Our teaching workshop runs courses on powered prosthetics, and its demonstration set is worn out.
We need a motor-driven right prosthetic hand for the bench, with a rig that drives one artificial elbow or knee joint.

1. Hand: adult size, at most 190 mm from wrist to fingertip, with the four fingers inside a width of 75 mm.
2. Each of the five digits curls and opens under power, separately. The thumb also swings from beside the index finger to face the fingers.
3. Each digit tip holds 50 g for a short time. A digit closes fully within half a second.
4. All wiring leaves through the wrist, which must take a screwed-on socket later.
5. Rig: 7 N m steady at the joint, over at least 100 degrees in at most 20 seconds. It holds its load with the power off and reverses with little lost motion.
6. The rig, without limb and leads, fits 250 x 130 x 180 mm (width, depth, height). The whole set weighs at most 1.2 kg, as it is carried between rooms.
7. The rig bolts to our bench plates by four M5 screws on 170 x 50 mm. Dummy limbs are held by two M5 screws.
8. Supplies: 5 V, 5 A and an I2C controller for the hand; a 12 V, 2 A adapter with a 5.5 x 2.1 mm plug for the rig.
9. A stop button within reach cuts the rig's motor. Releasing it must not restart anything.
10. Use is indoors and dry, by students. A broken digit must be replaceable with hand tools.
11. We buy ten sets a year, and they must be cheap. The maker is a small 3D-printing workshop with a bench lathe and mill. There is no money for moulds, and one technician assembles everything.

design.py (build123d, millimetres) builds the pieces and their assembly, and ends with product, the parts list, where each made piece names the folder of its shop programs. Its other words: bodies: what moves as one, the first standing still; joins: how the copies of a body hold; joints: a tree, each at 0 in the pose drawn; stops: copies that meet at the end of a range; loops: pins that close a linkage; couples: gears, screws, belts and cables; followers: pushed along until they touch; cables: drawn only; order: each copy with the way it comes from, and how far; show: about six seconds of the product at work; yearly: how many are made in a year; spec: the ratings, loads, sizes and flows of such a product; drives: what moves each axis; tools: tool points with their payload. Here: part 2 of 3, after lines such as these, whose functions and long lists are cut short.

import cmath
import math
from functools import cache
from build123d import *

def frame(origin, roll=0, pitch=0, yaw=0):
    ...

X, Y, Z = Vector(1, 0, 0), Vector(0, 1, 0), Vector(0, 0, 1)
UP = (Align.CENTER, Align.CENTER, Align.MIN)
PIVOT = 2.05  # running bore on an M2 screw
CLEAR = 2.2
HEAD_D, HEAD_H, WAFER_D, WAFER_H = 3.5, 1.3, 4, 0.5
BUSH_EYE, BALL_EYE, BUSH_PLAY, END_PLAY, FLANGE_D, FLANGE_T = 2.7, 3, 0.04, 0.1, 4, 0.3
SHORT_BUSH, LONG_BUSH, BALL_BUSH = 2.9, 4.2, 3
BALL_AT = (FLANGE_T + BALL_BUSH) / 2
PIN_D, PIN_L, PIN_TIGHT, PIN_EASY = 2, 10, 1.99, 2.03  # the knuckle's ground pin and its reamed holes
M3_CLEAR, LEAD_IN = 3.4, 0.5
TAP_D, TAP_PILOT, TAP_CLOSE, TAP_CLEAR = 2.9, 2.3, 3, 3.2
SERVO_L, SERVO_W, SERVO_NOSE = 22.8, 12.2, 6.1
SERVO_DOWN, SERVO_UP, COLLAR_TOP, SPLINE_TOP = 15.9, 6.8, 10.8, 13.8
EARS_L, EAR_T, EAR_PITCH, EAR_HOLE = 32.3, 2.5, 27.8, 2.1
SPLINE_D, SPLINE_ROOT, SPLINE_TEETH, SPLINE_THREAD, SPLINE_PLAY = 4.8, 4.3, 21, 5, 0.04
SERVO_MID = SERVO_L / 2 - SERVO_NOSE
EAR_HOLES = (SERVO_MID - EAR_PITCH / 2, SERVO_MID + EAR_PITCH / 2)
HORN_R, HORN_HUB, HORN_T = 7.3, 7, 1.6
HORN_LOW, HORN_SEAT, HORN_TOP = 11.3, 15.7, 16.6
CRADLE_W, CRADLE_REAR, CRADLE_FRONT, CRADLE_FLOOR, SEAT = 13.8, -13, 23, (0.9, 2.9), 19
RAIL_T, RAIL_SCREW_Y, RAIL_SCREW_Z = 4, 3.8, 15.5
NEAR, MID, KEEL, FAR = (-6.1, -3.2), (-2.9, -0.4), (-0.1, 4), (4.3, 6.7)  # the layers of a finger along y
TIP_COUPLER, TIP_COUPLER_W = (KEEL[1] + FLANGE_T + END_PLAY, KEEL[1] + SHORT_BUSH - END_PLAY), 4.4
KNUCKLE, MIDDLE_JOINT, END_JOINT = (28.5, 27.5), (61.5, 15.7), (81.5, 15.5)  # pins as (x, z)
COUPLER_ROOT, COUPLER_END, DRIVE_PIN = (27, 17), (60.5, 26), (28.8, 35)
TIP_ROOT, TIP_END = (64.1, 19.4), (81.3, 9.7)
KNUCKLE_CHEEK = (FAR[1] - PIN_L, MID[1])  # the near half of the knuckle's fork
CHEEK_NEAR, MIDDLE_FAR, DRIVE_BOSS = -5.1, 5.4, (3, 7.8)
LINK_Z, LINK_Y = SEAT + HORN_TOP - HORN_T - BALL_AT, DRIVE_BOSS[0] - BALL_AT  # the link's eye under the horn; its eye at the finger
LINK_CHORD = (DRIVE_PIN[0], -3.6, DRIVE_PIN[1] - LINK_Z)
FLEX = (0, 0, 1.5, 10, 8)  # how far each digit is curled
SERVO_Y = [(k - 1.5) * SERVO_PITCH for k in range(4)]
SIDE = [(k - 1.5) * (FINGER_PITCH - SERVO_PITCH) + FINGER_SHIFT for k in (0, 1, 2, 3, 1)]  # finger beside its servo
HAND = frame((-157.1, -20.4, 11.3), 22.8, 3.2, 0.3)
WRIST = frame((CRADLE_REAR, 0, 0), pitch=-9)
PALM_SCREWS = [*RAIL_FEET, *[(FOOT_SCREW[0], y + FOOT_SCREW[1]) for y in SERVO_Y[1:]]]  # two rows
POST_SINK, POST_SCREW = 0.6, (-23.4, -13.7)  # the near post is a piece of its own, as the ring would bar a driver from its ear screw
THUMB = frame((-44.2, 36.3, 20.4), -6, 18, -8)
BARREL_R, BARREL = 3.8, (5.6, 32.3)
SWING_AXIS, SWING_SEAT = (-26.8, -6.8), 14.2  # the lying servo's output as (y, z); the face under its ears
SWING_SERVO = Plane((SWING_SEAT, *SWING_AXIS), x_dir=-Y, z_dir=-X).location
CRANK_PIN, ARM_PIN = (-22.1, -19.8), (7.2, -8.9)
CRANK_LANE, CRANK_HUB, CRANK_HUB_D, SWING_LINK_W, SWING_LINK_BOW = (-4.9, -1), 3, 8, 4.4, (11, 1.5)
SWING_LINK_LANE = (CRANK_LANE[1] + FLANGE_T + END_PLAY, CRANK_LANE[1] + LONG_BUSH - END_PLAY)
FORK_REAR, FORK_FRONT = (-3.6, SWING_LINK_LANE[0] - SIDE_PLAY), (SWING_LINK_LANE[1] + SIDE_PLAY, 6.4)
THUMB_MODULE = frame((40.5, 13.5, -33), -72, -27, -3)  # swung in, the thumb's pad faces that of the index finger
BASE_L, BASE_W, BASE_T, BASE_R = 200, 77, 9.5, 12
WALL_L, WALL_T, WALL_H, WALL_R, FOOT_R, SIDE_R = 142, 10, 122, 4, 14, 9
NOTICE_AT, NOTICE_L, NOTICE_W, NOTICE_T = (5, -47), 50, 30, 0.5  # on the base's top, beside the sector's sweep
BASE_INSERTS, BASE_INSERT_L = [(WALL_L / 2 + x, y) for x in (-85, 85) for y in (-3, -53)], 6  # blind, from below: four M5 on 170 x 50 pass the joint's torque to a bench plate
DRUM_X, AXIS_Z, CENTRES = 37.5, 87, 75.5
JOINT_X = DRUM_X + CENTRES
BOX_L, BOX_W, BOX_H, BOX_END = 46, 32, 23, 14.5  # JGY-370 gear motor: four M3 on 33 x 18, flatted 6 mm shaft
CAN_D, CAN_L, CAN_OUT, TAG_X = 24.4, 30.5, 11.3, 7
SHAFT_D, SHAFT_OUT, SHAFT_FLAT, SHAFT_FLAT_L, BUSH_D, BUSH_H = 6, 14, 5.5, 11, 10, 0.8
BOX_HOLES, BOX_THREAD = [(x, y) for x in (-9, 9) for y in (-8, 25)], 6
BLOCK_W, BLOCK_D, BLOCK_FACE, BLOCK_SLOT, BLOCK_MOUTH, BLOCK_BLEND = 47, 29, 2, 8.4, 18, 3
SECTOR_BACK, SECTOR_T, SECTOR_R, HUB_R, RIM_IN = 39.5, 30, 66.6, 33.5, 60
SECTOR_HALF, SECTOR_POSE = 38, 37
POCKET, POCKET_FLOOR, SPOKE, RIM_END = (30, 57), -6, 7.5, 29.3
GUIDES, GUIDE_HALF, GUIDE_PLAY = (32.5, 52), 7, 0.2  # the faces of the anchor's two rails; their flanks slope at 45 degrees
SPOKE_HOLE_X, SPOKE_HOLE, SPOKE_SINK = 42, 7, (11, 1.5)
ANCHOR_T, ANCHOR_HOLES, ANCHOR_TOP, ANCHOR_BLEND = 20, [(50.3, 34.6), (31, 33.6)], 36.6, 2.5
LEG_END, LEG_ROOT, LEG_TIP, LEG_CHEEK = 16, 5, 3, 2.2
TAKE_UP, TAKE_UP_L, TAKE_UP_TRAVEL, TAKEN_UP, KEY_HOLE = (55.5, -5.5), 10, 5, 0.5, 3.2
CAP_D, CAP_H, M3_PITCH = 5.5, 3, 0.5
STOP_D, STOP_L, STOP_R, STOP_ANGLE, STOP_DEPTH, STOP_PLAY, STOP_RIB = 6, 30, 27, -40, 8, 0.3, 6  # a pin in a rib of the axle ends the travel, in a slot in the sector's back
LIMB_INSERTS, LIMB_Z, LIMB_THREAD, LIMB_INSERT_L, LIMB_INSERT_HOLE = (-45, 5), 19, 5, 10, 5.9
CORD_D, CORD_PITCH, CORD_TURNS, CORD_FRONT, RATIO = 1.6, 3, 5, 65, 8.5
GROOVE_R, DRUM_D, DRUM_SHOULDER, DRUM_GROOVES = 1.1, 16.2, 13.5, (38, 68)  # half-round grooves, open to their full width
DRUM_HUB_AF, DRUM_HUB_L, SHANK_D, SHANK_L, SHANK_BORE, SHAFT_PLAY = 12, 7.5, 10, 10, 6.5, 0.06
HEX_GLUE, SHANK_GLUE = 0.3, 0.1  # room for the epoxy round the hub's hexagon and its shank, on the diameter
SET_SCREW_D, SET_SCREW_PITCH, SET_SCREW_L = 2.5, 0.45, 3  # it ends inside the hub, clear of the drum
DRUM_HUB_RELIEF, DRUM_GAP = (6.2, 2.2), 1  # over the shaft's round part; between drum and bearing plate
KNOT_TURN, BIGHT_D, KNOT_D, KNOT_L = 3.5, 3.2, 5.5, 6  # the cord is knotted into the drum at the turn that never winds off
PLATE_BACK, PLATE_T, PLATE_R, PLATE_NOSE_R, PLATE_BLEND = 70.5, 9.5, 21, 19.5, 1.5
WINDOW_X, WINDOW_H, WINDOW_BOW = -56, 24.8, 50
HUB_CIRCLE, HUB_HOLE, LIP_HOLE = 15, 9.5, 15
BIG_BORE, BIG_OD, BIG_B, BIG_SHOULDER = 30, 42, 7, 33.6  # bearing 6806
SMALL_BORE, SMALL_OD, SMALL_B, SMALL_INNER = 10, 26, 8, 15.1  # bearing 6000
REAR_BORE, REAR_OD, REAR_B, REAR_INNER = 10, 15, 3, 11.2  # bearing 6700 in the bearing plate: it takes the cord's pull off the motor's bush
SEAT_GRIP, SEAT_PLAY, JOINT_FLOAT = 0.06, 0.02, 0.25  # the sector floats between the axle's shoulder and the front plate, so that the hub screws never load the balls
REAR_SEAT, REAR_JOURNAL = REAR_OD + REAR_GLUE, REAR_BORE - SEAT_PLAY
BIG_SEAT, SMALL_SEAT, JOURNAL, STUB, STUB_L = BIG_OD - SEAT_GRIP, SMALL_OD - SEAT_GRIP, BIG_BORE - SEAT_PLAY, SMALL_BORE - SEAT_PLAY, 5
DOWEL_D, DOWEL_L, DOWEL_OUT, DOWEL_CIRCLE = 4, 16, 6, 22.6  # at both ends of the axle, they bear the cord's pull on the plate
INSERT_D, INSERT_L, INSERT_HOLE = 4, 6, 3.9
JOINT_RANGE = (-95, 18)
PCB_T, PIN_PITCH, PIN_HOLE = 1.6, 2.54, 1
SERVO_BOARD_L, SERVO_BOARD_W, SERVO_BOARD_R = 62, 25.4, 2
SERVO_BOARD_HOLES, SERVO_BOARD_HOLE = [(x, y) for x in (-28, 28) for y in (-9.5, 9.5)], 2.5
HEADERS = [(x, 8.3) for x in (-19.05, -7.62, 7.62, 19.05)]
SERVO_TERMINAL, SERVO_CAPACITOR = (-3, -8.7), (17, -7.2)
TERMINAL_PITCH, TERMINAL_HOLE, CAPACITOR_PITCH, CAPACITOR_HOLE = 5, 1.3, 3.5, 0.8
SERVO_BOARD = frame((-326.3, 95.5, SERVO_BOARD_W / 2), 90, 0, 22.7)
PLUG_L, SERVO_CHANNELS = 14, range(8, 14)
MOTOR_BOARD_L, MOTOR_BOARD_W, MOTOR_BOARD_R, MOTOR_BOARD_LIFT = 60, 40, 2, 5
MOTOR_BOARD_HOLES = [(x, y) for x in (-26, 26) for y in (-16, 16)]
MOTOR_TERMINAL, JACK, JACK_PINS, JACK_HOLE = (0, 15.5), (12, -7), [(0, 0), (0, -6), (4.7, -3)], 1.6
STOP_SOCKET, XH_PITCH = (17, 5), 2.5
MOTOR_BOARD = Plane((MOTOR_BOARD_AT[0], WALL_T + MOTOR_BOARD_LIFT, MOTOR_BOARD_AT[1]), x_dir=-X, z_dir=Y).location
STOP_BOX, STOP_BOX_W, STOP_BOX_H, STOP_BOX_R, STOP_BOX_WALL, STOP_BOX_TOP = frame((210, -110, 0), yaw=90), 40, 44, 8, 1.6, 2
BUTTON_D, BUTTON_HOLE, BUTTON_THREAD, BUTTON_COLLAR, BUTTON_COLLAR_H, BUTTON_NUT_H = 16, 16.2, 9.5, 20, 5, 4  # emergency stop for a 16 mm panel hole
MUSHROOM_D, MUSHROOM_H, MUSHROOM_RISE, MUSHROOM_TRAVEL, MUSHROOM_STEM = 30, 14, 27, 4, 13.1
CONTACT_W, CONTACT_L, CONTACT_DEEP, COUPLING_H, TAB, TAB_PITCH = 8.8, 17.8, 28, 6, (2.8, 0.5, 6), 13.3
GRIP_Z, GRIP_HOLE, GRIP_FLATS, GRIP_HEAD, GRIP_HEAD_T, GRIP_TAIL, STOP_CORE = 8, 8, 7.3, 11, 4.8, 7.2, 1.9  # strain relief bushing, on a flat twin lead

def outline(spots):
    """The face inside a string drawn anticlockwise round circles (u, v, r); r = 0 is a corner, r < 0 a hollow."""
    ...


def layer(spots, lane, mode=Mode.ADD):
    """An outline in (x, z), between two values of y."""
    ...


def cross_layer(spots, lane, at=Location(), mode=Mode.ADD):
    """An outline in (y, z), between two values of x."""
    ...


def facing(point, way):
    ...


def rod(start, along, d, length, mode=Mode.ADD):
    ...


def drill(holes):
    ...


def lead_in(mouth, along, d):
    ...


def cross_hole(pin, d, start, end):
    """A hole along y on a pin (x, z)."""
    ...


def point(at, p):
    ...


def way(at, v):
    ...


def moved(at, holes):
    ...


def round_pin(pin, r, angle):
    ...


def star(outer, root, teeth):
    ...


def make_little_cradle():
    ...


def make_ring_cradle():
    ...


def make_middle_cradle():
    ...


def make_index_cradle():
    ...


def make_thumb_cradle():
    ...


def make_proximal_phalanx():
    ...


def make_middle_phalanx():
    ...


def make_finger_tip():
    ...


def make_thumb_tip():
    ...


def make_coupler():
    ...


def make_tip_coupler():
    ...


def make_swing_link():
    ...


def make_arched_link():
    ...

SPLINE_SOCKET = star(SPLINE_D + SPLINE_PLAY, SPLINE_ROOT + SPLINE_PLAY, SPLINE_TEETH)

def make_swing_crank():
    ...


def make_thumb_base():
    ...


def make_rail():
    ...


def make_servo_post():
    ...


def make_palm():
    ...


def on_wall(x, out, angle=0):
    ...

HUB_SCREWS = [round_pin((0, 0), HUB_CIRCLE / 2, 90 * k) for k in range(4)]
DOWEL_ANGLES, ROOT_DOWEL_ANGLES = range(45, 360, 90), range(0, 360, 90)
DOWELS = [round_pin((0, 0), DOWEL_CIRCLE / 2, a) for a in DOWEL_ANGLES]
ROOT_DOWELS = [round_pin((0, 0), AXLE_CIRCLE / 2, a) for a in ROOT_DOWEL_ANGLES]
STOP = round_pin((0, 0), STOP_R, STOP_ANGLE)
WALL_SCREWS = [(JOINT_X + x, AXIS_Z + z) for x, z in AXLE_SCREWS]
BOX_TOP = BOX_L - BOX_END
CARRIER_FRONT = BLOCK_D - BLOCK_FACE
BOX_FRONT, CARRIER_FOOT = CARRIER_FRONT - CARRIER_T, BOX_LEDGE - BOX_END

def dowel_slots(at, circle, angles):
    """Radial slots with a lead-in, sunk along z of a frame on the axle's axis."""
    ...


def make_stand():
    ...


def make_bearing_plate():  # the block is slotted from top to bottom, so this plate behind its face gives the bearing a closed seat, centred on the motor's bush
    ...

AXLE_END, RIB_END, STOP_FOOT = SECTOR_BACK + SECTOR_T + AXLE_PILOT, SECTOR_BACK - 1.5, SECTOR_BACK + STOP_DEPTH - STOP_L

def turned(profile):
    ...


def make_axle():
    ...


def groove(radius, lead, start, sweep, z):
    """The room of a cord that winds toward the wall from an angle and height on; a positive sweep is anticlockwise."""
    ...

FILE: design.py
def arm(s):
    """Frame of the sector's upper (1) or lower (-1) arm: x outward along it, y toward its open end, z = 0 midway."""
    return Plane((0, 0, SECTOR_T / 2), x_dir=(*round_pin((0, 0), 1, 180 - s * SECTOR_HALF), 0), z_dir=Z * -s).location


def strand_z(front, angle):
    """Height of the front or rear strand in the sector's frame, at an angle of that frame."""
    return CORD_FRONT - SECTOR_BACK - (not front) * CORD_TURNS * CORD_PITCH - (angle + SECTOR_POSE - 180) / 360 * RATIO * CORD_PITCH


LIMB_HOLES = [((*round_pin((0, 0), HUB_R, a), LIMB_Z), Vector(*round_pin((0, 0), -1, a)), LIMB_INSERT_HOLE, LIMB_INSERT_L + 1.5) for a in LIMB_INSERTS]
TAKE_UP_HOLES = [hole for s in (1, -1) for hole in moved(arm(s), [((TAKE_UP[0], RIM_END, TAKE_UP[1]), -Y, INSERT_HOLE, TAKE_UP_L + 1.5)])]
RIM_HALF = SECTOR_HALF + math.degrees(math.asin(RIM_END / SECTOR_R))
RIM_CORNER = math.sqrt(SECTOR_R ** 2 - RIM_END ** 2)


def strand_side(s):
    """Where the upper (1) or lower (-1) arm's strand leaves the rim, along z of that arm's frame."""
    return -s * (strand_z(s > 0, 180 - s * RIM_HALF) - SECTOR_T / 2)


def guide(k, play=0):
    """The section of the inner (0) or outer (1) rail of an arm, on the pocket's floor."""
    wall, inward = POCKET[k], (1, -1)[k]
    face, half = GUIDES[k] + inward * play, GUIDE_HALF + play * math.tan(math.pi / 8)
    foot = half + abs(face - wall)
    return Plane.XZ.offset(-POCKET_FLOOR) * outline([(wall, -foot, 0), (face, -half, 0), (face, half, 0), (wall, foot, 0)][::inward])


def make_sector():
    half = SECTOR_T / 2
    flat = lambda at, spots, h=half, mode=Mode.SUBTRACT: extrude(at * outline([(*p, 0) for p in spots]), h, both=True, mode=mode)
    with BuildPart() as part:
        Cylinder(SECTOR_R, SECTOR_T, align=UP)
        with BuildSketch():  # the window between the spokes
            Circle(RIM_IN)
            Circle(HUB_R, mode=Mode.SUBTRACT)
            apex = (POCKET_FLOOR - SPOKE) / math.sin(math.radians(SECTOR_HALF))
            Polygon((apex, 0), *[round_pin((apex, 0), 90, 180 + s * SECTOR_HALF) for s in (-1, 1)], align=None, mode=Mode.INTERSECT)
            fillet(vertices(), 1.5)
        extrude(amount=SECTOR_T, mode=Mode.SUBTRACT)
        with BuildSketch():  # everything beyond the arms' backs
            with Locations((20, 0)):
                Rectangle(100, 140, align=(Align.MIN, Align.CENTER))
            Circle(HUB_R, mode=Mode.SUBTRACT)
        extrude(amount=SECTOR_T, mode=Mode.SUBTRACT)
        for s in (1, -1):
            flat(arm(s), [(-30, HUB_R), (POCKET[0], HUB_R), (POCKET[0], POCKET_FLOOR), (POCKET[1], POCKET_FLOOR), (POCKET[1], RIM_END), (70, RIM_END), (70, 70), (-30, 70)])
            for k in (0, 1):  # the anchor's rails
                extrude(arm(s) * guide(k), RIM_END - POCKET_FLOOR, dir=way(arm(s), Y))
            drill(moved(arm(s), [((32, 33.6, -half), Z, 16, SECTOR_T), ((SPOKE_HOLE_X, POCKET_FLOOR, 0), -Y, SPOKE_HOLE, SPOKE + 0.5), ((SPOKE_HOLE_X, POCKET_FLOOR - SPOKE, 0), Y, *SPOKE_SINK)]))
            drill(moved(arm(s), [((RIM_CORNER + 2, RIM_END - 1.8, strand_side(s)), Vector(-2, 1, 0).normalized(), 2 * GROOVE_R, 9)]))  # leads the cord over the rim's corner to the anchor's eye
        for front in (True, False):
            add(groove(SECTOR_R, RATIO * CORD_PITCH, 110, 140, strand_z(front, 110)), mode=Mode.SUBTRACT)
        first, last = (STOP_ANGLE - SECTOR_POSE - end + s * math.degrees(STOP_PLAY / STOP_R) for end, s in zip(JOINT_RANGE, (-1, 1)))
        with BuildSketch():  # the stop pin's slot
            SlotArc(Edge.make_three_point_arc(*[round_pin((0, 0), STOP_R, a) for a in (last, (first + last) / 2, first)]), STOP_D + 2 * STOP_PLAY)
        extrude(amount=STOP_DEPTH + 1, mode=Mode.SUBTRACT)
        seat = BIG_SEAT / 2
        revolve(Plane.XZ * outline([(*p, 0) for p in [(0, 0), (seat + LEAD_IN, 0), (seat, LEAD_IN), (seat, BIG_B), (seat - 1.5, BIG_B), (seat - 1.5, SECTOR_T - BIG_B),
                                                      (seat, SECTOR_T - BIG_B), (seat, SECTOR_T - LEAD_IN), (seat + LEAD_IN, SECTOR_T), (0, SECTOR_T)]]), Axis.Z, mode=Mode.SUBTRACT)
        drill([*LIMB_HOLES, *TAKE_UP_HOLES])
    return part.part


def make_cord_anchor():  # it slides on the arm's rails, and the cord pulls it onto the take-up screw's head
    screw = (TAKE_UP[0], RIM_END, TAKE_UP[1])
    with BuildPart() as part:
        with BuildSketch():
            Polygon((ANCHOR_HOLES[1][0], RIM_END), (RIM_CORNER, RIM_END), (RIM_CORNER, 33.8), (61, 35), (61, ANCHOR_TOP), (ANCHOR_HOLES[1][0], ANCHOR_TOP), align=None)
            with Locations(*ANCHOR_HOLES):
                Circle(5.2)
                Circle(1.8, mode=Mode.SUBTRACT)
            fillet(vertices().filter_by_position(Axis.Y, ANCHOR_TOP - 0.01, ANCHOR_TOP + 0.01).sort_by(Axis.X)[:-1], ANCHOR_BLEND)
        extrude(amount=ANCHOR_T / 2, both=True)
        fillet([e for e in edges().filter_by(GeomType.CIRCLE) if e.is_closed], 0.8)  # the cord bends over the eyes' mouths
        for k, inward in enumerate((1, -1)):  # legs, whose cheeks reach round the rails' flanks
            with BuildPart():
                leg = [(-LEG_CHEEK, LEG_END), (LEG_TIP, LEG_END), (LEG_ROOT, RIM_END), (-LEG_CHEEK, RIM_END)]
                extrude(outline([(GUIDES[k] + inward * x, y, 0) for x, y in leg][::inward]), ANCHOR_T / 2, both=True)
                extrude(guide(k, GUIDE_PLAY), RIM_END - POCKET_FLOOR, dir=Y, mode=Mode.SUBTRACT)
                chamfer(faces().sort_by(Axis.Y)[0].edges(), 0.3)
        drill([((SPOKE_HOLE_X, RIM_END, 0), Y, SPOKE_HOLE, 2 * SPOKE), (screw, Y, CAP_D + 0.5, CAP_H), (screw, Y, KEY_HOLE, 2 * SPOKE)])
    return part.part


DRUM_BACK = CARRIER_FRONT + DRUM_GAP
HEX_END, HUB_JOURNAL_L = DRUM_BACK + DRUM_HUB_L, DRUM_GAP + REAR_B
DRUM_L = PLATE_BACK - DRUM_BACK
DRUM_END = DRUM_L + STUB_L
KNOT_Z = CORD_FRONT - KNOT_TURN * CORD_PITCH - DRUM_BACK
DRUM_HUB_BORE, DRUM_HUB_FLAT = SHAFT_D + SHAFT_PLAY, SHAFT_FLAT - (SHAFT_D - SHAFT_PLAY) / 2
DRUM_HOLES = [((0, 0, DRUM_HUB_L), Z, SHANK_D + SHANK_GLUE, SHANK_L + 3.5)]


def make_drum_hub():  # the shaft's flat would crush the nylon, so this brass hub is bonded in: its hexagon takes the torque, its shank the bending, and its journal runs in the block's bearing
    end, journal, shank, (relief, deep) = DRUM_HUB_L + HUB_JOURNAL_L, REAR_JOURNAL / 2, SHANK_D / 2, DRUM_HUB_RELIEF
    with BuildPart() as part:
        with BuildSketch():
            RegularPolygon(DRUM_HUB_AF / 2, 6, major_radius=False)
        extrude(amount=DRUM_HUB_L)
        turned([(0, DRUM_HUB_L), (journal, DRUM_HUB_L), (journal, end - LEAD_IN), (journal - LEAD_IN, end), (0, end)])
        turned([(0, -SHANK_L), (shank - LEAD_IN, -SHANK_L), (shank, LEAD_IN - SHANK_L), (shank, 0), (0, 0)])
        with BuildSketch():
            Circle(DRUM_HUB_BORE / 2)
            with Locations((0, DRUM_HUB_FLAT)):
                Rectangle(SHAFT_D, 1, align=(Align.CENTER, Align.MIN), mode=Mode.SUBTRACT)
        extrude(amount=end, both=True, mode=Mode.SUBTRACT)
        for d, start, floor, inward in ((relief, end, end - deep, -1), (SHANK_BORE, -SHANK_L, -1, 1)):  # both ends are drilled clear of the shaft
            revolve(Plane.XZ * outline([(0, start, 0), (d / 2, start, 0), (d / 2, floor, 0), (0, floor + inward * 0.3 * d, 0)][::inward]), Axis.Z, mode=Mode.SUBTRACT)
        lead_in((0, 0, end), -Z, relief - 0.4)
        drill([((0, 0, DRUM_HUB_L / 2), Y, SET_SCREW_D, DRUM_HUB_AF / 2)])
    return part.part


def make_drum():
    r, stub = DRUM_D / 2, STUB / 2
    with BuildPart() as part:
        turned([(0, 0), (r, 0), (r, DRUM_L - 1.4), (DRUM_SHOULDER / 2, DRUM_L), (stub, DRUM_L), (stub, DRUM_END - LEAD_IN), (stub - LEAD_IN, DRUM_END), (0, DRUM_END)])
        turn = groove(r, CORD_PITCH, 0, -360, 0)
        for out in range(DRUM_GROOVES[0] + CORD_PITCH, DRUM_GROOVES[1] + 1, CORD_PITCH):
            add(Pos(Z=out - DRUM_BACK) * turn, mode=Mode.SUBTRACT)
        with BuildSketch():
            RegularPolygon((DRUM_HUB_AF + HEX_GLUE) / 2, 6, major_radius=False, rotation=30)
        extrude(amount=DRUM_HUB_L, mode=Mode.SUBTRACT)
        chamfer(faces().sort_by(Axis.Z)[0].inner_wires()[0].edges(), 0.3)
        drill([*DRUM_HOLES, ((0, 0, DRUM_HUB_L / 2), X, SET_SCREW_D + 0.5, r)])
        drill([((r, 0, KNOT_Z), -X, BIGHT_D, DRUM_D), ((r, 0, KNOT_Z), -X, KNOT_D, GROOVE_R + KNOT_L)])
        drill([((0, 0, DRUM_END), -Z, 2.4, 8), *[((*round_pin((0, 0), 3, 60 + 90 * k), DRUM_END), -Z, 1.6, 6) for k in range(4)]])
    return part.part


PLATE_FLOOR = AXLE_END - PLATE_BACK
PLATE_HOLES = [((*p, PLATE_T), -Z, M3_CLEAR, PLATE_T - PLATE_FLOOR) for p in HUB_SCREWS]


def make_front_plate():
    boss = PLATE_BACK - SECTOR_BACK - SECTOR_T - JOINT_FLOAT
    with BuildPart() as part:
        extrude(outline([(0, 0, PLATE_R), (-CENTRES, 0, PLATE_NOSE_R)]), PLATE_T, dir=Z)
        with BuildSketch():
            Rectangle(CENTRES, WINDOW_H, align=(Align.MAX, Align.CENTER))
            with Locations((WINDOW_X - WINDOW_BOW, 0)):
                Circle(WINDOW_BOW, mode=Mode.SUBTRACT)
            Circle(PLATE_R + 0.3, mode=Mode.SUBTRACT)
            fillet(vertices(), 1.8)
        extrude(amount=PLATE_T, mode=Mode.SUBTRACT)
        fillet(faces().sort_by(Axis.Z)[-1].edges(), PLATE_BLEND)
        rod((0, 0, 0), -Z, BIG_SHOULDER, boss)
        drill([((0, 0, -boss), Z, BIG_BORE + 0.2, boss + PLATE_FLOOR), ((0, 0, 0), Z, HUB_HOLE, PLATE_T), *PLATE_HOLES])
        dowel_slots(Pos(Z=PLATE_FLOOR), DOWEL_CIRCLE, DOWEL_ANGLES)
        seat = SMALL_SEAT / 2
        revolve(Pos(-CENTRES, 0) * (Plane.XZ * outline([(*p, 0) for p in [(0, 0), (seat + LEAD_IN, 0), (seat, LEAD_IN), (seat, SMALL_B), (9.5, SMALL_B), (LIP_HOLE / 2, SMALL_B + 0.5), (LIP_HOLE / 2, PLATE_T), (0, PLATE_T)]])),
                Axis((-CENTRES, 0, 0), Z), mode=Mode.SUBTRACT)
    return part.part


STOP_BUTTON = STOP_BOX * Pos(Z=STOP_BOX_H)
STOP_GRIP = Plane((STOP_BOX_W / 2, 0, GRIP_Z), x_dir=Y, z_dir=X).location
STOP_BOX_HOLES = [((0, 0, STOP_BOX_H), -Z, BUTTON_HOLE, STOP_BOX_TOP)]


def make_stop_box():  # open below, for the button's ring nut and its wires
    with BuildPart() as part:
        with BuildSketch():
            RectangleRounded(STOP_BOX_W, STOP_BOX_W, STOP_BOX_R)
        extrude(amount=STOP_BOX_H)
        chamfer(faces().sort_by(Axis.Z)[-1].edges(), LEAD_IN)
        with BuildSketch():
            RectangleRounded(STOP_BOX_W - 2 * STOP_BOX_WALL, STOP_BOX_W - 2 * STOP_BOX_WALL, STOP_BOX_R - STOP_BOX_WALL)
        extrude(amount=STOP_BOX_H - STOP_BOX_TOP, mode=Mode.SUBTRACT)
        with BuildSketch(Plane(STOP_GRIP)):
            Circle(GRIP_HOLE / 2)
            Rectangle(GRIP_HOLE, GRIP_FLATS, mode=Mode.INTERSECT)
        extrude(amount=-STOP_BOX_WALL, mode=Mode.SUBTRACT)
        drill(STOP_BOX_HOLES)
    return part.part


# ---- Hand: turned pieces

BUSH_R, BALL_R = (BUSH_EYE - BUSH_PLAY) / 2, (BALL_EYE - BUSH_PLAY) / 2
BALL_HALF = math.sqrt(BALL_R ** 2 - BUSH_R ** 2)


def bush(length, ball=False):
    with BuildPart() as part:
        Cylinder(FLANGE_D / 2, FLANGE_T, align=UP)
        Cylinder(BUSH_R, length, align=UP)
        if ball:
            with Locations((0, 0, BALL_AT)):
                Sphere(BALL_R, -45, 45)
        Hole(PIVOT / 2)
    return part.part


def make_short_bush():
    return bush(SHORT_BUSH)


def make_long_bush():
    return bush(LONG_BUSH)


def make_ball_bush():  # horn and finger turn in different planes: the link's eyes tilt on these
    return bush(BALL_BUSH, ball=True)


# ---- Boards

def grid(centre, columns, rows, pitch=PIN_PITCH):
    return [(centre[0] + (i - (columns - 1) / 2) * pitch, centre[1] + (j - (rows - 1) / 2) * pitch) for i in range(columns) for j in range(rows)]


def bare_board(length, width, radius, holes):
    with BuildPart() as part:
        with BuildSketch():
            RectangleRounded(length, width, radius)
            for places, d in holes:
                with Locations(*places):
                    Circle(d / 2, mode=Mode.SUBTRACT)
        extrude(amount=PCB_T)
    return part.part


def make_servo_board():
    return bare_board(SERVO_BOARD_L, SERVO_BOARD_W, SERVO_BOARD_R, [(SERVO_BOARD_HOLES, SERVO_BOARD_HOLE), ([p for h in HEADERS for p in grid(h, 4, 3)], PIN_HOLE),
                      (grid(SERVO_TERMINAL, 2, 1, TERMINAL_PITCH), TERMINAL_HOLE), (grid(SERVO_CAPACITOR, 2, 1, CAPACITOR_PITCH), CAPACITOR_HOLE)])


def make_motor_board():
    return bare_board(MOTOR_BOARD_L, MOTOR_BOARD_W, MOTOR_BOARD_R, [(MOTOR_BOARD_HOLES, TAP_CLEAR), (grid(MOTOR_TERMINAL, 2, 1, TERMINAL_PITCH), TERMINAL_HOLE),
                      ([(JACK[0] + x, JACK[1] + y) for x, y in JACK_PINS], JACK_HOLE), (grid(STOP_SOCKET, 1, 2, XH_PITCH), PIN_HOLE)])


# ---- Bought parts

def make_servo_case():
    with BuildPart() as part:
        with Locations((SERVO_MID, 0, -SERVO_DOWN)):
            Box(SERVO_L, SERVO_W, SERVO_DOWN + SERVO_UP, align=UP)
        fillet(edges().filter_by(Axis.Z), 0.6)
        for z in (-10.2, -0.6):  # seams of the three-part case
            with BuildSketch(Plane.XY.offset(z)):
                with Locations((SERVO_MID, 0)):
                    Rectangle(SERVO_L + 1, SERVO_W + 1)
                    Rectangle(SERVO_L - 0.5, SERVO_W - 0.5, mode=Mode.SUBTRACT)
            extrude(amount=0.25, mode=Mode.SUBTRACT)
        with BuildSketch():
            with Locations((SERVO_MID, 0)):
                RectangleRounded(EARS_L, SERVO_W, 0.8)
            with Locations(*[(x, 0) for x in EAR_HOLES]):
                Circle(EAR_HOLE / 2, mode=Mode.SUBTRACT)
                Rectangle(4.6, 1, mode=Mode.SUBTRACT)
        extrude(amount=EAR_T)
        rod((0, 0, SERVO_UP), Z, 11.6, COLLAR_TOP - SERVO_UP)
        fillet(faces().sort_by(Axis.Z)[-1].edges(), 0.5)
        rod((6.6, 0, SERVO_UP), Z, 5.6, COLLAR_TOP - SERVO_UP - 0.6)
        rod((0, 0, COLLAR_TOP), -Z, SPLINE_D + 0.2, 3, Mode.SUBTRACT)
    return part.part


def make_servo_output():
    with BuildPart() as part:
        rod((0, 0, COLLAR_TOP - 3), Z, SPLINE_D, 3.4)
        extrude(Pos(Z=SPLINE_TOP) * outline(star(SPLINE_D, SPLINE_ROOT, SPLINE_TEETH)), SPLINE_TOP - COLLAR_TOP - 0.4, dir=-Z)
        rod((0, 0, SPLINE_TOP), -Z, 2, SPLINE_THREAD, Mode.SUBTRACT)
    return part.part


def make_horn():  # a ball bush's flange is drawn against its arm, so that the link cannot cock the screw in the nylon
    with BuildPart() as part:
        rod((0, 0, HORN_LOW), Z, HORN_HUB, HORN_TOP - HORN_LOW)
        extrude(Pos(Z=HORN_TOP) * outline([(0, 0, HORN_HUB / 2 - 0.6), (0, HORN_R, 2.2)]), HORN_T, dir=-Z)
        extrude(Pos(Z=HORN_LOW) * outline(SPLINE_SOCKET), SPLINE_TOP - HORN_LOW, dir=Z, mode=Mode.SUBTRACT)
        drill([((0, y, HORN_TOP), -Z, d, depth) for y, d, depth in ((0, 4.6, HORN_TOP - HORN_SEAT), (0, CLEAR, HORN_TOP - SPLINE_TOP), (4.6, 1, HORN_T), (HORN_R, 1.6, HORN_T))])
    return part.part


@cache
def button_screw(length):
    with BuildPart() as part:
        with BuildSketch(Plane.XZ):
            with BuildLine():
                Polyline((1, HEAD_H), (0, HEAD_H), (0, -length), (0.75, -length), (1, 0.25 - length), (1, 0), (HEAD_D / 2, 0), (HEAD_D / 2, 0.3))
                RadiusArc((HEAD_D / 2, 0.3), (1, HEAD_H), -1.6)
            make_face()
        revolve(axis=Axis.Z)
        with BuildSketch(Plane.XY.offset(HEAD_H)):
            RegularPolygon(0.65, 6, major_radius=False)
        extrude(amount=-0.9, mode=Mode.SUBTRACT)
    return part.part


@cache
def pan_screw(d, length, head, high, tip=0.25):
    with BuildPart() as part:
        rod((0, 0, 0), Z, head, high)
        fillet(faces().sort_by(Axis.Z)[-1].edges(), high / 2)
        rod((0, 0, 0), -Z, d, length - tip)
        with Locations(facing((0, 0, tip - length), -Z)):
            Cone(d / 2, max(d / 2 - tip, 0.1 * d), tip, align=UP)
        with Locations((0, 0, high)):
            Box(head * 0.55, d * 0.25, high * 1.2, mode=Mode.SUBTRACT)
            Box(d * 0.25, head * 0.55, high * 1.2, mode=Mode.SUBTRACT)
    return part.part


def hex_socket(z, across, depth):
    extrude(Pos(Z=z) * outline([(*round_pin((0, 0), across / math.sqrt(3), 60 * k), 0) for k in range(6)]), depth, dir=-Z, mode=Mode.SUBTRACT)


@cache
def cap_screw(length):
    with BuildPart() as part:
        turned([(0, -length), (1.15, -length), (1.5, 0.35 - length), (1.5, 0), (CAP_D / 2, 0), (CAP_D / 2, CAP_H - 0.3), (2.5, CAP_H), (0, CAP_H)])
        hex_socket(CAP_H, 2.5, 1.65)
    return part.part

def make_set_screw():
    with BuildPart() as part:
        turned([(0, -SET_SCREW_L), (SET_SCREW_D / 2 - 0.3, -SET_SCREW_L), (SET_SCREW_D / 2, 0.3 - SET_SCREW_L), (SET_SCREW_D / 2, 0), (0, 0)])
        hex_socket(0, 1.3, 1.2)
    return part.part


def dowel_pin(d, length):
    with BuildPart() as part:
        Cylinder(d / 2, length, align=UP)
        chamfer(edges().filter_by(GeomType.CIRCLE), d / 10)
    return part.part


def sleeve(bore, outer, length, start=0):
    with BuildPart() as part:
        turned([(bore / 2, start), (outer / 2, start), (outer / 2, start + length), (bore / 2, start + length)])
    return part.part


def big_ring(bore, outer):
    with BuildPart() as part:
        with BuildSketch(Plane.XZ):
            with Locations(((bore + outer) / 4, BIG_B / 2)):
                Rectangle((outer - bore) / 2, BIG_B)
            chamfer(vertices(), 0.28)
            with Locations(((BIG_BORE + BIG_OD) / 4, BIG_B / 2)):
                Circle(1.56, mode=Mode.SUBTRACT)
        revolve(axis=Axis.Z)
    return part.part


def make_bearing_balls():
    pitch = (BIG_BORE + BIG_OD) / 2
    with BuildPart() as part:
        turned([(pitch / 2 - 0.5, 2.9), (pitch / 2 + 0.5, 2.9), (pitch / 2 + 0.5, 5.3), (pitch / 2 - 0.5, 5.3)])
        with Locations((0, 0, BIG_B / 2)):
            with PolarLocations(pitch / 2, 22):
                Sphere(1.5)
    return part.part


def make_gearbox():
    with BuildPart() as part:
        with Locations((0, BOX_TOP - BOX_L / 2, -BOX_H)):
            Box(BOX_W, BOX_L, BOX_H, align=UP)
        fillet(edges().filter_by(Axis.Z), 2)
        with Locations((0, 17, 0)):  # joint of the cover
            Box(BOX_W, 0.6, 1, mode=Mode.SUBTRACT)
        rod((0, 0, 0), Z, BUSH_D, BUSH_H)
        drill([((0, 0, BUSH_H), -Z, SHAFT_D + 0.1, BOX_H - 2), *[((*p, 0), -Z, 3, BOX_THREAD) for p in BOX_HOLES]])
    return part.part


def make_motor_can():
    r = CAN_D / 2
    with BuildPart() as part:
        turned([(0, 0), (r - 0.8, 0), (r, 0.8), (r, CAN_L - 3), (r - 0.3, CAN_L - 2.8), (r, CAN_L - 2.6), (r, CAN_L - 0.4), (r - 0.4, CAN_L), (4.6, CAN_L), (4.2, CAN_L + 1.4), (0, CAN_L + 1.4)])
        with Locations((-TAG_X, 0, CAN_L), (TAG_X, 0, CAN_L)):
            Box(0.6, 2.4, 2.6, align=UP)
        drill([((*round_pin((0, 0), r, a), z), Vector(*round_pin((0, 0), -1, a), 0), 1.8, 0.6) for a, z in ((225, CAN_L - 4.5), (255, 3), (165, 3))])
    return part.part


def make_motor_shaft():
    with BuildPart() as part:
        rod((0, 0, 2.8 - BOX_H), Z, SHAFT_D, SHAFT_OUT + BOX_H - 2.8)
        chamfer(faces().sort_by(Axis.Z)[-1].edges(), 0.4)
        with Locations((SHAFT_FLAT, 0, SHAFT_OUT - SHAFT_FLAT_L)):
            Box(SHAFT_D, SHAFT_D, SHAFT_FLAT_L, align=UP, mode=Mode.SUBTRACT)
    return part.part


def make_servo_header():
    with BuildPart() as part:
        Box(4 * PIN_PITCH, 3 * PIN_PITCH, PIN_PITCH, align=UP)
        with Locations(*[(*p, -3) for p in grid((0, 0), 4, 3)]):
            Box(0.64, 0.64, 9 + PIN_PITCH, align=UP)
    return part.part


def make_servo_plug():
    with BuildPart() as part:
        Box(PIN_PITCH - 0.1, 3 * PIN_PITCH, PLUG_L, align=UP)
        chamfer(edges().filter_by(Axis.Z).group_by(Axis.X)[-1], 0.6)  # the bevels key the plug
        with Locations(*grid((0, 0), 1, 3)):
            Box(0.62, 0.62, 7, align=UP, mode=Mode.SUBTRACT)
    return part.part


def make_terminal_block():
    with BuildPart() as part:
        cross_layer([(-4, 0, 0), (3.6, 0, 0), (3.6, 6.4, 0), (3.2, 10, 0), (-2.6, 10, 0), (-4, 6.4, 0)], (-TERMINAL_PITCH, TERMINAL_PITCH))
        for x, _ in grid((0, 0), 2, 1, TERMINAL_PITCH):
            rod((x, 0, 0), -Z, 1, 3.8)
            drill([((x, -4, 3.6), Y, 3, 6), ((x, 0, 10), -Z, 3.8, 1.8)])
            with Locations((x, 0, 8.2)):
                Box(3.6, 0.6, 1.4, mode=Mode.SUBTRACT)
    return part.part


def make_power_jack():
    with BuildPart() as part:
        layer([(-4.5, 0, 0), (4.5, 0, 0), (0.4, 6.5, 4.1), (-0.4, 6.5, 4.1)], (-10.2, 0.7))
        layer([(-4.5, 0, 0), (4.5, 0, 0), (4.5, 11, 0), (-4.5, 11, 0)], (-13.7, -10.2))
        drill([cross_hole((0, 6.5), 6.4, -13.7, -4)])
        rod(*cross_hole((0, 6.5), 2, -4, -12))
        for x, y in JACK_PINS:
            rod((x, y, 3), -Z, 1, 6.2)
    return part.part


def make_capacitor():
    with BuildPart() as part:
        turned([(0, 0), (4, 0), (4, 1.4), (3.6, 1.9), (4, 2.4), (4, 11), (3.5, 11.5), (0, 11.5)])
        for p in grid((0, 0), 2, 1, CAPACITOR_PITCH):
            rod((*p, 0), -Z, 0.6, 3)
    return part.part


def make_stop_socket():  # JST XH
    with BuildPart() as part:
        Box(5.8, 7.4, 7, align=UP)
        with Locations((0, 0, 2)):
            Box(4.2, 5.8, 5, align=UP, mode=Mode.SUBTRACT)
            with Locations((2.5, 0)):  # the plug's key
                Box(1, 3.6, 5, align=UP, mode=Mode.SUBTRACT)
        with Locations(*[(*p, -3.4) for p in grid((0, 0), 1, 2, XH_PITCH)]):
            Box(0.64, 0.64, 9.4, align=UP)
    return part.part


def make_stop_plug():
    with BuildPart() as part:
        Box(4.1, 5.7, 7.8, align=UP)
        with Locations((2.3, 0)):
            Box(0.6, 3.4, 7.8, align=UP)
        with Locations(*grid((0, 0), 1, 2, XH_PITCH)):
            Box(0.62, 0.62, 4.5, align=UP, mode=Mode.SUBTRACT)
    return part.part


def make_stop_button_body():
    with BuildPart() as part:
        Cylinder(BUTTON_COLLAR / 2, BUTTON_COLLAR_H, align=UP)
        fillet(faces().sort_by(Axis.Z)[-1].edges(), 1.2)
        rod((0, 0, 0), -Z, BUTTON_D, BUTTON_THREAD)
        drill([((0, 0, BUTTON_COLLAR_H), -Z, MUSHROOM_STEM + 0.3, MUSHROOM_TRAVEL + 1)])
    return part.part


def make_stop_button_head():
    with BuildPart() as part:
        rod((0, 0, MUSHROOM_RISE), -Z, MUSHROOM_D, MUSHROOM_H)
        fillet(faces().sort_by(Axis.Z)[-1].edges(), MUSHROOM_H / 2)
        fillet(faces().sort_by(Axis.Z)[0].edges(), 1.5)
        rod((0, 0, BUTTON_COLLAR_H - 0.8), Z, MUSHROOM_STEM, MUSHROOM_H)
    return part.part


def make_stop_button_nut():
    with BuildPart() as part:
        with BuildSketch(Plane.XY.offset(-STOP_BOX_TOP)):
            Circle(BUTTON_COLLAR / 2)
            with PolarLocations(BUTTON_COLLAR / 2, 12):
                Circle(1, mode=Mode.SUBTRACT)
            Circle(BUTTON_D / 2, mode=Mode.SUBTRACT)
        extrude(amount=-BUTTON_NUT_H)
    return part.part


def make_stop_button_contacts():
    with BuildPart() as part:
        with BuildSketch(Plane.XY.offset(-BUTTON_THREAD)):
            RectangleRounded(BUTTON_COLLAR, BUTTON_COLLAR, 2)
        extrude(amount=-COUPLING_H)
        with Locations(*[(*p, -CONTACT_DEEP) for p in grid((0, 0), 2, 1, CONTACT_W)]):
            Box(CONTACT_W - 0.3, CONTACT_L, CONTACT_DEEP - BUTTON_THREAD - COUPLING_H, align=UP)
            with Locations(*[(*p, -TAB[2]) for p in grid((0, 0), 1, 2, TAB_PITCH)]):
                Box(*TAB, align=UP)
    return part.part


def make_lead_grip():
    neck, r = STOP_BOX_WALL + 0.1, GRIP_HOLE / 2
    with BuildPart() as part:
        turned([(0, -GRIP_TAIL), (r - 0.9, -GRIP_TAIL), (r + 0.5, -neck), (r - 0.1, -neck), (r - 0.1, 0), (0, 0)])
        Box(2 * GRIP_HOLE, GRIP_FLATS - 0.2, 2 * GRIP_TAIL, mode=Mode.INTERSECT)
        with BuildSketch():
            Circle(GRIP_HEAD / 2)
            Rectangle(GRIP_HEAD, GRIP_FLATS + 2.4, mode=Mode.INTERSECT)
        extrude(amount=GRIP_HEAD_T)
        with BuildSketch(Plane.XY.offset(GRIP_HEAD_T)):
            SlotOverall(2 * STOP_CORE, STOP_CORE)
        extrude(amount=-GRIP_HEAD_T - GRIP_TAIL, mode=Mode.SUBTRACT)
        with Locations((0, 0, -GRIP_TAIL)):  # split between its halves
            Box(2 * GRIP_HOLE, 0.3, GRIP_TAIL, align=UP, mode=Mode.SUBTRACT)
    return part.part


def make_notice():  # a loose rig could tip under a limb
    with BuildPart() as part:
        with BuildSketch():
            RectangleRounded(NOTICE_L, NOTICE_W, 2)
        extrude(amount=NOTICE_T)
    return part.part


# ---- Linkages

def meet(a, ra, b, rb, side):
    """Where two circles cross, left (1) or right (-1) of the way from a to b."""
    d = abs(b - a)
    along = (ra * ra - rb * rb + d * d) / (2 * d)
    return a + (b - a) / d * complex(along, side * math.sqrt(ra * ra - along * along))


class Digit:
    """The places of one finger's pieces, on its module's frame, at a knuckle angle."""

    def __init__(self, module, side, flex):
        q, c, d, k, p, e, f, pin = (complex(*v) for v in (KNUCKLE, MIDDLE_JOINT, END_JOINT, COUPLER_ROOT, COUPLER_END, TIP_ROOT, TIP_END, DRIVE_PIN))
        curl = cmath.rect(1, -math.radians(flex))
        c2, e2, pin2 = (q + (v - q) * curl for v in (c, e, pin))
        p2 = meet(k, abs(p - k), c2, abs(p - c), 1)
        d2 = c2 + (d - c) * (p2 - c2) / (p - c)
        f2 = meet(e2, abs(f - e), d2, abs(f - d), -1)
        self.module, self.root = module, module * Pos(Y=side)
        swung = lambda old, new, turn: self.root * Pos(new.real, 0, new.imag) * Rot(Y=-math.degrees(cmath.phase(turn))) * Pos(-old.real, 0, -old.imag)
        self.proximal, self.middle, self.tip = swung(q, q, curl), swung(c, c2, (p2 - c2) / (p - c)), swung(d, d2, (f2 - d2) / (f - d))
        self.coupler = swung(0, k, p2 - k) * Pos(Y=MID[1]) * Rot(X=90)
        self.tip_coupler = swung(0, e2, f2 - e2) * Pos(Y=TIP_COUPLER[0]) * Rot(X=-90)
        rise, eye, upright = pin2.imag - LINK_Z, complex(pin2.real, side + LINK_Y), math.hypot(LINK_CHORD[0], LINK_CHORD[2])
        plan = complex(math.sqrt(upright ** 2 - rise ** 2), LINK_CHORD[1])
        crank = meet(0, HORN_R, eye, abs(plan), 1)
        self.servo = module * Pos(Z=SEAT)
        self.horn = self.servo * Rot(Z=math.degrees(cmath.phase(crank)) - 90)
        self.horn_seat = self.horn * facing((0, HORN_R, HORN_TOP - HORN_T), -Z)
        self.link_seat = self.proximal * facing((DRIVE_PIN[0], DRIVE_BOSS[0], DRIVE_PIN[1]), -Y)
        self.link = module * frame((crank.real, crank.imag, LINK_Z), 0, math.degrees(math.atan2(LINK_CHORD[2], LINK_CHORD[0]) - math.asin(rise / upright)), math.degrees(cmath.phase((eye - crank) / plan)))


HINGE = HAND * THUMB
LYING = HINGE * SWING_SERVO
digits = [Digit(module, side, flex) for module, side, flex in zip([*[HAND * Pos(Y=y) for y in SERVO_Y], HINGE * THUMB_MODULE], SIDE, FLEX)]
fingers, thumb = digits[:4], digits[4]
SECTOR = on_wall(JOINT_X, SECTOR_BACK, SECTOR_POSE)
ANCHORS = [SECTOR * arm(s) * Pos(Y=TAKEN_UP) for s in (1, -1)]
TAKE_UP_SEATS = [SECTOR * facing(start, -along) for start, along, _, _ in TAKE_UP_HOLES]
GEARBOX = on_wall(DRUM_X, BOX_FRONT)
CAN = Pos(DRUM_X, -CAN_OUT, AXIS_Z + BOX_TOP)
BOARD_TOP = SERVO_BOARD * Pos(Z=PCB_T)
STOP_PLUG = MOTOR_BOARD * Pos(*STOP_SOCKET, PCB_T + 2)
PLUGS = [BOARD_TOP * Pos(*grid(HEADERS[k // 4], 4, 1)[k % 4], PIN_PITCH) for k in SERVO_CHANNELS]


def near_screw(at, pin, y=NEAR[0]):
    return at * facing((pin[0], y, pin[1]), -Y)


def far_screw(at, pin, y):
    return at * facing((pin[0], y, pin[1]), Y)


TIP_SEATS = [far_screw(at, pin, KEEL[1]) for d in fingers for at, pin in ((d.proximal, TIP_ROOT), (d.tip, TIP_END))]
SWING_SEATS = [HINGE * facing((BARREL[0], 0, 0), -X), HINGE * facing((BARREL[1], 0, 0), X), HINGE * facing((CRANK_LANE[1], *CRANK_PIN), X)]
LIMB_SEATS = [SECTOR * facing(start, -along) * Pos(Z=-LEAD_IN) for start, along, _, _ in LIMB_HOLES]


if __name__ == "__main__":
    proximal, middle, tip, link, coupler, tip_coupler = make_proximal_phalanx(), make_middle_phalanx(), make_finger_tip(), make_arched_link(), make_coupler(), make_tip_coupler()
    case, output, horn, anchor, dowel = make_servo_case(), make_servo_output(), make_horn(), make_cord_anchor(), dowel_pin(DOWEL_D, DOWEL_L)
    short_bush, long_bush, ball_bush, knuckle_pin, limb_insert = make_short_bush(), make_long_bush(), make_ball_bush(), dowel_pin(PIN_D, PIN_L), sleeve(LIMB_THREAD, LIMB_THREAD + 1, LIMB_INSERT_L, -LIMB_INSERT_L)
    outer_ring, inner_ring, balls = big_ring(37.8, BIG_OD), big_ring(BIG_BORE, 34.2), make_bearing_balls()
    header, plug, terminal, insert, spacer = make_servo_header(), make_servo_plug(), make_terminal_block(), sleeve(3, INSERT_D, INSERT_L, -INSERT_L), sleeve(3.2, 6, MOTOR_BOARD_LIFT)
    base_insert = sleeve(LIMB_THREAD, LIMB_THREAD + 1, BASE_INSERT_L, -BASE_INSERT_L)
    big_bearings = [on_wall(JOINT_X, SECTOR_BACK), on_wall(JOINT_X, SECTOR_BACK + SECTOR_T - BIG_B)]
    assembly = Compound(children=[
        HAND * WRIST * make_palm(),  # Palm-1
        HAND * WRIST * make_servo_post(),  # Servo post-1
        HAND * make_rail(),  # Rail-1
        digits[0].module * make_little_cradle(),  # Little cradle-1
        digits[1].module * make_ring_cradle(),  # Ring cradle-1
        digits[2].module * make_middle_cradle(),  # Middle cradle-1
        digits[3].module * make_index_cradle(),  # Index cradle-1
        thumb.module * make_thumb_cradle(),  # Thumb cradle-1
        *[at * case for at in [*[d.servo for d in digits], LYING]],  # Servo case
        *[at * output for at in [*[d.horn for d in digits], LYING]],  # Servo output
        *[d.horn * horn for d in digits],  # Horn
        *[d.link * link for d in digits],  # Arched link
        *[d.proximal * proximal for d in digits],  # Proximal phalanx
        *[d.coupler * coupler for d in digits],  # Coupler
        *[d.middle * middle for d in fingers],  # Middle phalanx
        *[d.tip * tip for d in fingers],  # Finger tip
        *[d.tip_coupler * tip_coupler for d in fingers],  # Tip coupler
        thumb.middle * make_thumb_tip(),  # Thumb tip-1
        HINGE * make_thumb_base(),  # Thumb base-1
        HINGE * make_swing_crank(),  # Swing crank-1
        HINGE * Plane((SWING_LINK_LANE[0], *CRANK_PIN), x_dir=Vector(0, *ARM_PIN) - Vector(0, *CRANK_PIN), z_dir=X).location * make_swing_link(),  # Swing link-1
        *[d.servo * Pos(x, 0, EAR_T) * pan_screw(2, 8, 4, 1.6) for d in digits for x in EAR_HOLES],  # Ear screw
        *[LYING * Pos(x, 0, EAR_T) * button_screw(8) for x in EAR_HOLES],  # Post screw
        *[d.horn * Pos(Z=HORN_SEAT) * pan_screw(2, 5, 4, 1.6) for d in digits],  # Horn screw
        HINGE * facing((CRANK_LANE[0], *SWING_AXIS), -X) * pan_screw(2, 8, 4, 1.6),  # Crank screw-1
        *[at * ball_bush for d in digits for at in (d.horn_seat, d.link_seat)],  # Ball bush
        *[d.horn_seat * Pos(Z=BALL_BUSH) * pan_screw(2, 5, WAFER_D, WAFER_H) for d in digits],  # Horn pivot
        *[d.link_seat * Pos(Z=BALL_BUSH) * button_screw(8) for d in digits],  # Link pivot
        *[far_screw(d.root, KNUCKLE, KNUCKLE_CHEEK[0]) * knuckle_pin for d in digits],  # Knuckle pivot
        *[near_screw(at, pin) * button_screw(10) for d in digits for at, pin in ((d.root, COUPLER_ROOT), (d.middle, COUPLER_END))],  # Coupler pivot
        *[near_screw(d.proximal, MIDDLE_JOINT) * button_screw(10) for d in digits],  # Middle pivot
        *[near_screw(d.tip, END_JOINT) * button_screw(10) for d in fingers],  # End pivot
        *[at * short_bush for at in TIP_SEATS],  # Short bush
        *[at * Pos(Z=SHORT_BUSH) * pan_screw(2, 7, WAFER_D, WAFER_H) for at in TIP_SEATS],  # Tip pivot
        *[d.module * facing((CRADLE_REAR - RAIL_T, y, RAIL_SCREW_Z), -X) * button_screw(8) for d in digits for y in (-RAIL_SCREW_Y, RAIL_SCREW_Y)],  # Rail screw
        *[at * button_screw(8) for at in [*[HAND * facing((*p, 0), -Z) for p in PALM_SCREWS], HAND * WRIST * facing((*POST_SCREW, 0), -Z)]],  # Palm screw
        *[at * long_bush for at in SWING_SEATS],  # Long bush
        *[at * Pos(Z=LONG_BUSH) * button_screw(10) for at in SWING_SEATS[:2]],  # Swing pivot
        SWING_SEATS[2] * Pos(Z=LONG_BUSH) * button_screw(8),  # Crank pivot-1
        HINGE * facing((FORK_REAR[0], *ARM_PIN), -X) * button_screw(10),  # Arm pivot-1
        SERVO_BOARD * make_servo_board(),  # Servo board-1
        *[BOARD_TOP * Pos(*p) * header for p in HEADERS],  # Servo header
        BOARD_TOP * Pos(*SERVO_CAPACITOR) * make_capacitor(),  # Capacitor-1
        *[at * plug for at in PLUGS],  # Servo plug
        *[at * terminal for at in (BOARD_TOP * Pos(*SERVO_TERMINAL), MOTOR_BOARD * Pos(*MOTOR_TERMINAL, PCB_T) * Rot(Z=180))],  # Terminal block
        MOTOR_BOARD * Pos(*JACK, PCB_T) * make_power_jack(),  # Power jack-1
        MOTOR_BOARD * Pos(*STOP_SOCKET, PCB_T) * make_stop_socket(),  # Stop socket-1
        STOP_PLUG * make_stop_plug(),  # Stop plug-1
        STOP_BOX * make_stop_box(),  # Stop box-1
        STOP_BUTTON * make_stop_button_body(),  # Stop button body-1
        STOP_BUTTON * make_stop_button_head(),  # Stop button head-1
        STOP_BUTTON * make_stop_button_nut(),  # Stop button nut-1
        STOP_BUTTON * make_stop_button_contacts(),  # Stop button contacts-1
        STOP_BOX * STOP_GRIP * make_lead_grip(),  # Lead grip-1
        Location() * make_stand(),  # Stand-1
        Pos(*NOTICE_AT, BASE_T) * make_notice(),  # Notice-1
        *[facing((*p, 0), -Z) * base_insert for p in BASE_INSERTS],  # Base insert
        GEARBOX * make_gearbox(),  # Gearbox-1
        CAN * make_motor_can(),  # Motor can-1
        GEARBOX * make_motor_shaft(),  # Motor shaft-1
        GEARBOX * make_bearing_plate(),  # Bearing plate-1
        *[on_wall(DRUM_X, BLOCK_D) * Pos(*p) * cap_screw(10) for p in BOX_HOLES],  # Motor screw
        on_wall(DRUM_X, DRUM_BACK) * make_drum(),  # Drum-1
        on_wall(DRUM_X, HEX_END, -90) * Rot(Y=180) * make_drum_hub(),  # Drum hub-1
        on_wall(DRUM_X, DRUM_BACK) * facing((SHAFT_FLAT - SHAFT_D / 2 + SET_SCREW_L, 0, DRUM_HUB_L / 2), X) * make_set_screw(),  # Set screw-1
        on_wall(DRUM_X, CARRIER_FRONT - REAR_B) * sleeve(REAR_INNER + 0.1, REAR_OD, REAR_B),  # Block bearing outer ring-1
        on_wall(DRUM_X, CARRIER_FRONT - REAR_B) * sleeve(REAR_BORE, REAR_INNER, REAR_B),  # Block bearing inner ring-1
        on_wall(JOINT_X, 0) * make_axle(),  # Axle-1
        *[at * insert for at in [*[on_wall(JOINT_X, AXLE_END) * Pos(*p) for p in HUB_SCREWS], *TAKE_UP_SEATS]],  # Insert
        *[on_wall(JOINT_X, out) * Pos(*p) * dowel for out, places in ((AXLE_END + DOWEL_OUT - DOWEL_L, DOWELS), (-DOWEL_OUT, ROOT_DOWELS)) for p in places],  # Dowel
        on_wall(JOINT_X, STOP_FOOT) * Pos(*STOP) * dowel_pin(STOP_D, STOP_L),  # Stop pin-1
        *[facing((x, WALL_T, z), Y) * pan_screw(TAP_D, 19, 5.5, 2.4, 2.32) for x, z in WALL_SCREWS],  # Wall screw
        SECTOR * make_sector(),  # Sector-1
        *[at * anchor for at in ANCHORS],  # Cord anchor
        *[at * Pos(Z=TAKEN_UP) * cap_screw(TAKE_UP_L) for at in TAKE_UP_SEATS],  # Take-up screw
        *[at * outer_ring for at in big_bearings],  # Joint bearing outer ring
        *[at * inner_ring for at in big_bearings],  # Joint bearing inner ring
        *[at * balls for at in big_bearings],  # Joint bearing balls
        *[at * limb_insert for at in LIMB_SEATS],  # Limb insert
        on_wall(JOINT_X, PLATE_BACK) * make_front_plate(),  # Front plate-1
        on_wall(DRUM_X, PLATE_BACK) * sleeve(SMALL_INNER + 0.1, SMALL_OD, SMALL_B),  # Drum bearing outer ring-1
        on_wall(DRUM_X, PLATE_BACK) * sleeve(SMALL_BORE, SMALL_INNER, SMALL_B),  # Drum bearing inner ring-1
        *[on_wall(JOINT_X, PLATE_BACK + PLATE_T) * Pos(*p) * cap_screw(16) for p in HUB_SCREWS],  # Hub screw
        MOTOR_BOARD * make_motor_board(),  # Motor board-1
        *[MOTOR_BOARD * Pos(*p, -MOTOR_BOARD_LIFT) * spacer for p in MOTOR_BOARD_HOLES],  # Board spacer
        *[MOTOR_BOARD * Pos(*p, PCB_T) * pan_screw(TAP_D, 13, 5.5, 2.4, 2.32) for p in MOTOR_BOARD_HOLES],  # Board screw
    ])


# ---- The product

def place(at, p):
    return [round(v, 4) for v in point(at, p)]


def heading(at, v):
    return [round(c, 6) for c in way(at, v)]


def copies(name, count, first=1):
    return [f"{name}-{first + k}" for k in range(count)]


def printed(name, **more):
    return {"folder": name.lower().replace(" ", "_"), "material": "PLA", "finish": "#f2efe6 plastic", **more}


def thread(male, d, pitch, start, end):
    return {"male": male, "d": d, "pitch": pitch, "from": list(start), "to": list(end)}


def pivot_screw(length, head="button head", drive="hex socket"):
    return {"bought": f"thread-forming {head} screw M2 x {length}, {drive}", "material": "stainless steel", "finish": "stainless steel", "threads": [thread(True, 2, -0.4, (0, 0, 0), (0, 0, -length))]}


SERVO = "MG90S hobby servo, micro, metal gears, 4.8 to 6 V, 0.18 N m"
GEAR_MOTOR = "JGY-370 worm gear motor 12 V 10 rpm, 1 N m, 46 x 32, shaft 6 mm"
JOINT_BEARING = "thin section bearing 30 x 42 x 7, radial, 2.9 kN"
BLOCK_BEARING = "thin section bearing 10 x 15 x 3, radial, greased, 0.85 kN"
EMERGENCY_STOP = "emergency stop button 16 mm, 30 mm head, twist release, 1 NC"
pieces = {
    **{name: printed(name) for name in ("Palm", "Servo post", "Rail", "Little cradle", "Ring cradle", "Middle cradle", "Index cradle", "Thumb cradle", "Proximal phalanx", "Middle phalanx", "Finger tip", "Thumb tip", "Arched link", "Coupler",
                                        "Tip coupler", "Thumb base", "Swing crank", "Swing link", "Axle", "Sector", "Cord anchor", "Front plate")},
    **{name: {"folder": name.lower().replace(" ", "_"), "material": "brass C360", "finish": "brass"} for name in ("Short bush", "Long bush", "Ball bush")},
    "Stand": printed("Stand", material="PETG"),
    "Drum": printed("Drum", material="PA12"),
    "Stop box": printed("Stop box", finish="yellow plastic"),
    "Bearing plate": {"folder": "bearing_plate", "material": "aluminium 6061-T6", "finish": "aluminium"},
    "Drum hub": {"folder": "drum_hub", "material": "brass C360", "finish": "brass", "threads": [thread(False, SET_SCREW_D, SET_SCREW_PITCH, (0, DRUM_HUB_AF / 2, DRUM_HUB_L / 2), (0, DRUM_HUB_FLAT, DRUM_HUB_L / 2))]},
    "Servo board": {"folder": "servo_board", "material": "FR4", "finish": "#17477a plastic"},
    "Motor board": {"folder": "motor_board", "material": "FR4", "finish": "#17477a plastic"},
    "Servo case": {"bought": SERVO, "material": "pa6, glass-filled", "finish": "black plastic", "grams": 12.7},
    "Servo output": {"bought": SERVO, "material": "brass", "finish": "brass", "grams": 0.7, "threads": [thread(False, 2, 0.4, (0, 0, SPLINE_TOP), (0, 0, SPLINE_TOP - SPLINE_THREAD))]},
    "Horn": {"bought": "single-arm horn for 21-tooth spline, cut to two holes", "material": "pa6", "finish": "black plastic", "grams": 0.25},
    **{name: pivot_screw(length) for name, length in (("Link pivot", 8), ("Crank pivot", 8), ("Rail screw", 8), ("Post screw", 8), ("Palm screw", 8),
                                                      ("Coupler pivot", 10), ("Middle pivot", 10), ("End pivot", 10), ("Swing pivot", 10), ("Arm pivot", 10))},
    **{name: pivot_screw(length, "wafer head", "cross recess") for name, length in (("Horn pivot", 5), ("Tip pivot", 7))},
    "Knuckle pivot": {"bought": "ISO2338 2x10"},
    "Ear screw": {**pivot_screw(8, "pan head", "cross recess"), "finish": "nickel"},
    "Horn screw": {"bought": "ISO7045 M2x5", "finish": "nickel"},
    "Crank screw": {"bought": "ISO7045 M2x8", "finish": "nickel"},
    "Servo header": {"bought": "pin header 3x4, 2.54 mm pitch, straight, 3 A", "material": "pbt and brass", "finish": "#e0a818 plastic", "grams": 0.7},
    "Servo plug": {"bought": "servo lead plug, 3 poles, 2.54 mm, 3 A", "material": "pbt", "finish": "black plastic", "grams": 0.4},
    "Capacitor": {"bought": "electrolytic capacitor 1000 uF 10 V, 8 x 11.5", "material": "aluminium", "finish": "aluminium", "grams": 1},
    "Terminal block": {"bought": "screw terminal, 2 poles, pcb 5.00 mm, 10 A", "material": "pa66", "finish": "#58b070 plastic", "grams": 1.8},
    "Power jack": {"bought": "PJ-102AH DC power jack 5.5 x 2.1 for a 12 V 2 A mains adapter, pcb", "material": "pbt and brass", "finish": "black plastic", "grams": 1.5},
    "Stop socket": {"bought": "JST XH socket B2B-XH-A, 2 poles, 2.5 mm, 3 A, pcb", "material": "pa66", "finish": "natural white nylon", "grams": 0.25},
    "Stop plug": {"bought": "JST XH plug XHP-2, 2 poles, 2.5 mm, 3 A", "material": "pa66", "finish": "natural white nylon", "grams": 0.2},
    "Stop button body": {"bought": EMERGENCY_STOP, "material": "pa6", "finish": "black plastic", "grams": 5, "threads": [thread(True, BUTTON_D, 1, (0, 0, -BUTTON_THREAD), (0, 0, -0.5))]},
    "Stop button head": {"bought": EMERGENCY_STOP, "material": "pa6", "finish": "red plastic", "grams": 6},
    "Stop button nut": {"bought": EMERGENCY_STOP, "material": "pa6", "finish": "grey plastic", "grams": 1.5, "threads": [thread(False, BUTTON_D, 1, (0, 0, -STOP_BOX_TOP - BUTTON_NUT_H), (0, 0, -STOP_BOX_TOP))]},
    "Stop button contacts": {"bought": EMERGENCY_STOP, "material": "pa6", "finish": "grey plastic", "grams": 5},
    "Lead grip": {"bought": "strain relief bushing, hole 8 x 7.3, flat cord 3.8 x 1.9", "material": "pa6", "finish": "black plastic", "grams": 0.54},
    "Gearbox": {"bought": GEAR_MOTOR, "material": "zinc alloy", "finish": "zinc alloy", "grams": 95, "threads": [thread(False, 3, 0.5, (*p, 0), (*p, -BOX_THREAD)) for p in BOX_HOLES]},
    "Motor can": {"bought": GEAR_MOTOR, "material": "nickel steel", "finish": "zinc steel", "grams": 52},
    "Motor shaft": {"bought": GEAR_MOTOR, "material": "steel", "finish": "steel", "grams": 8.6},
    "Motor screw": {"bought": "ISO4762 M3x10", "finish": "blackened steel"},
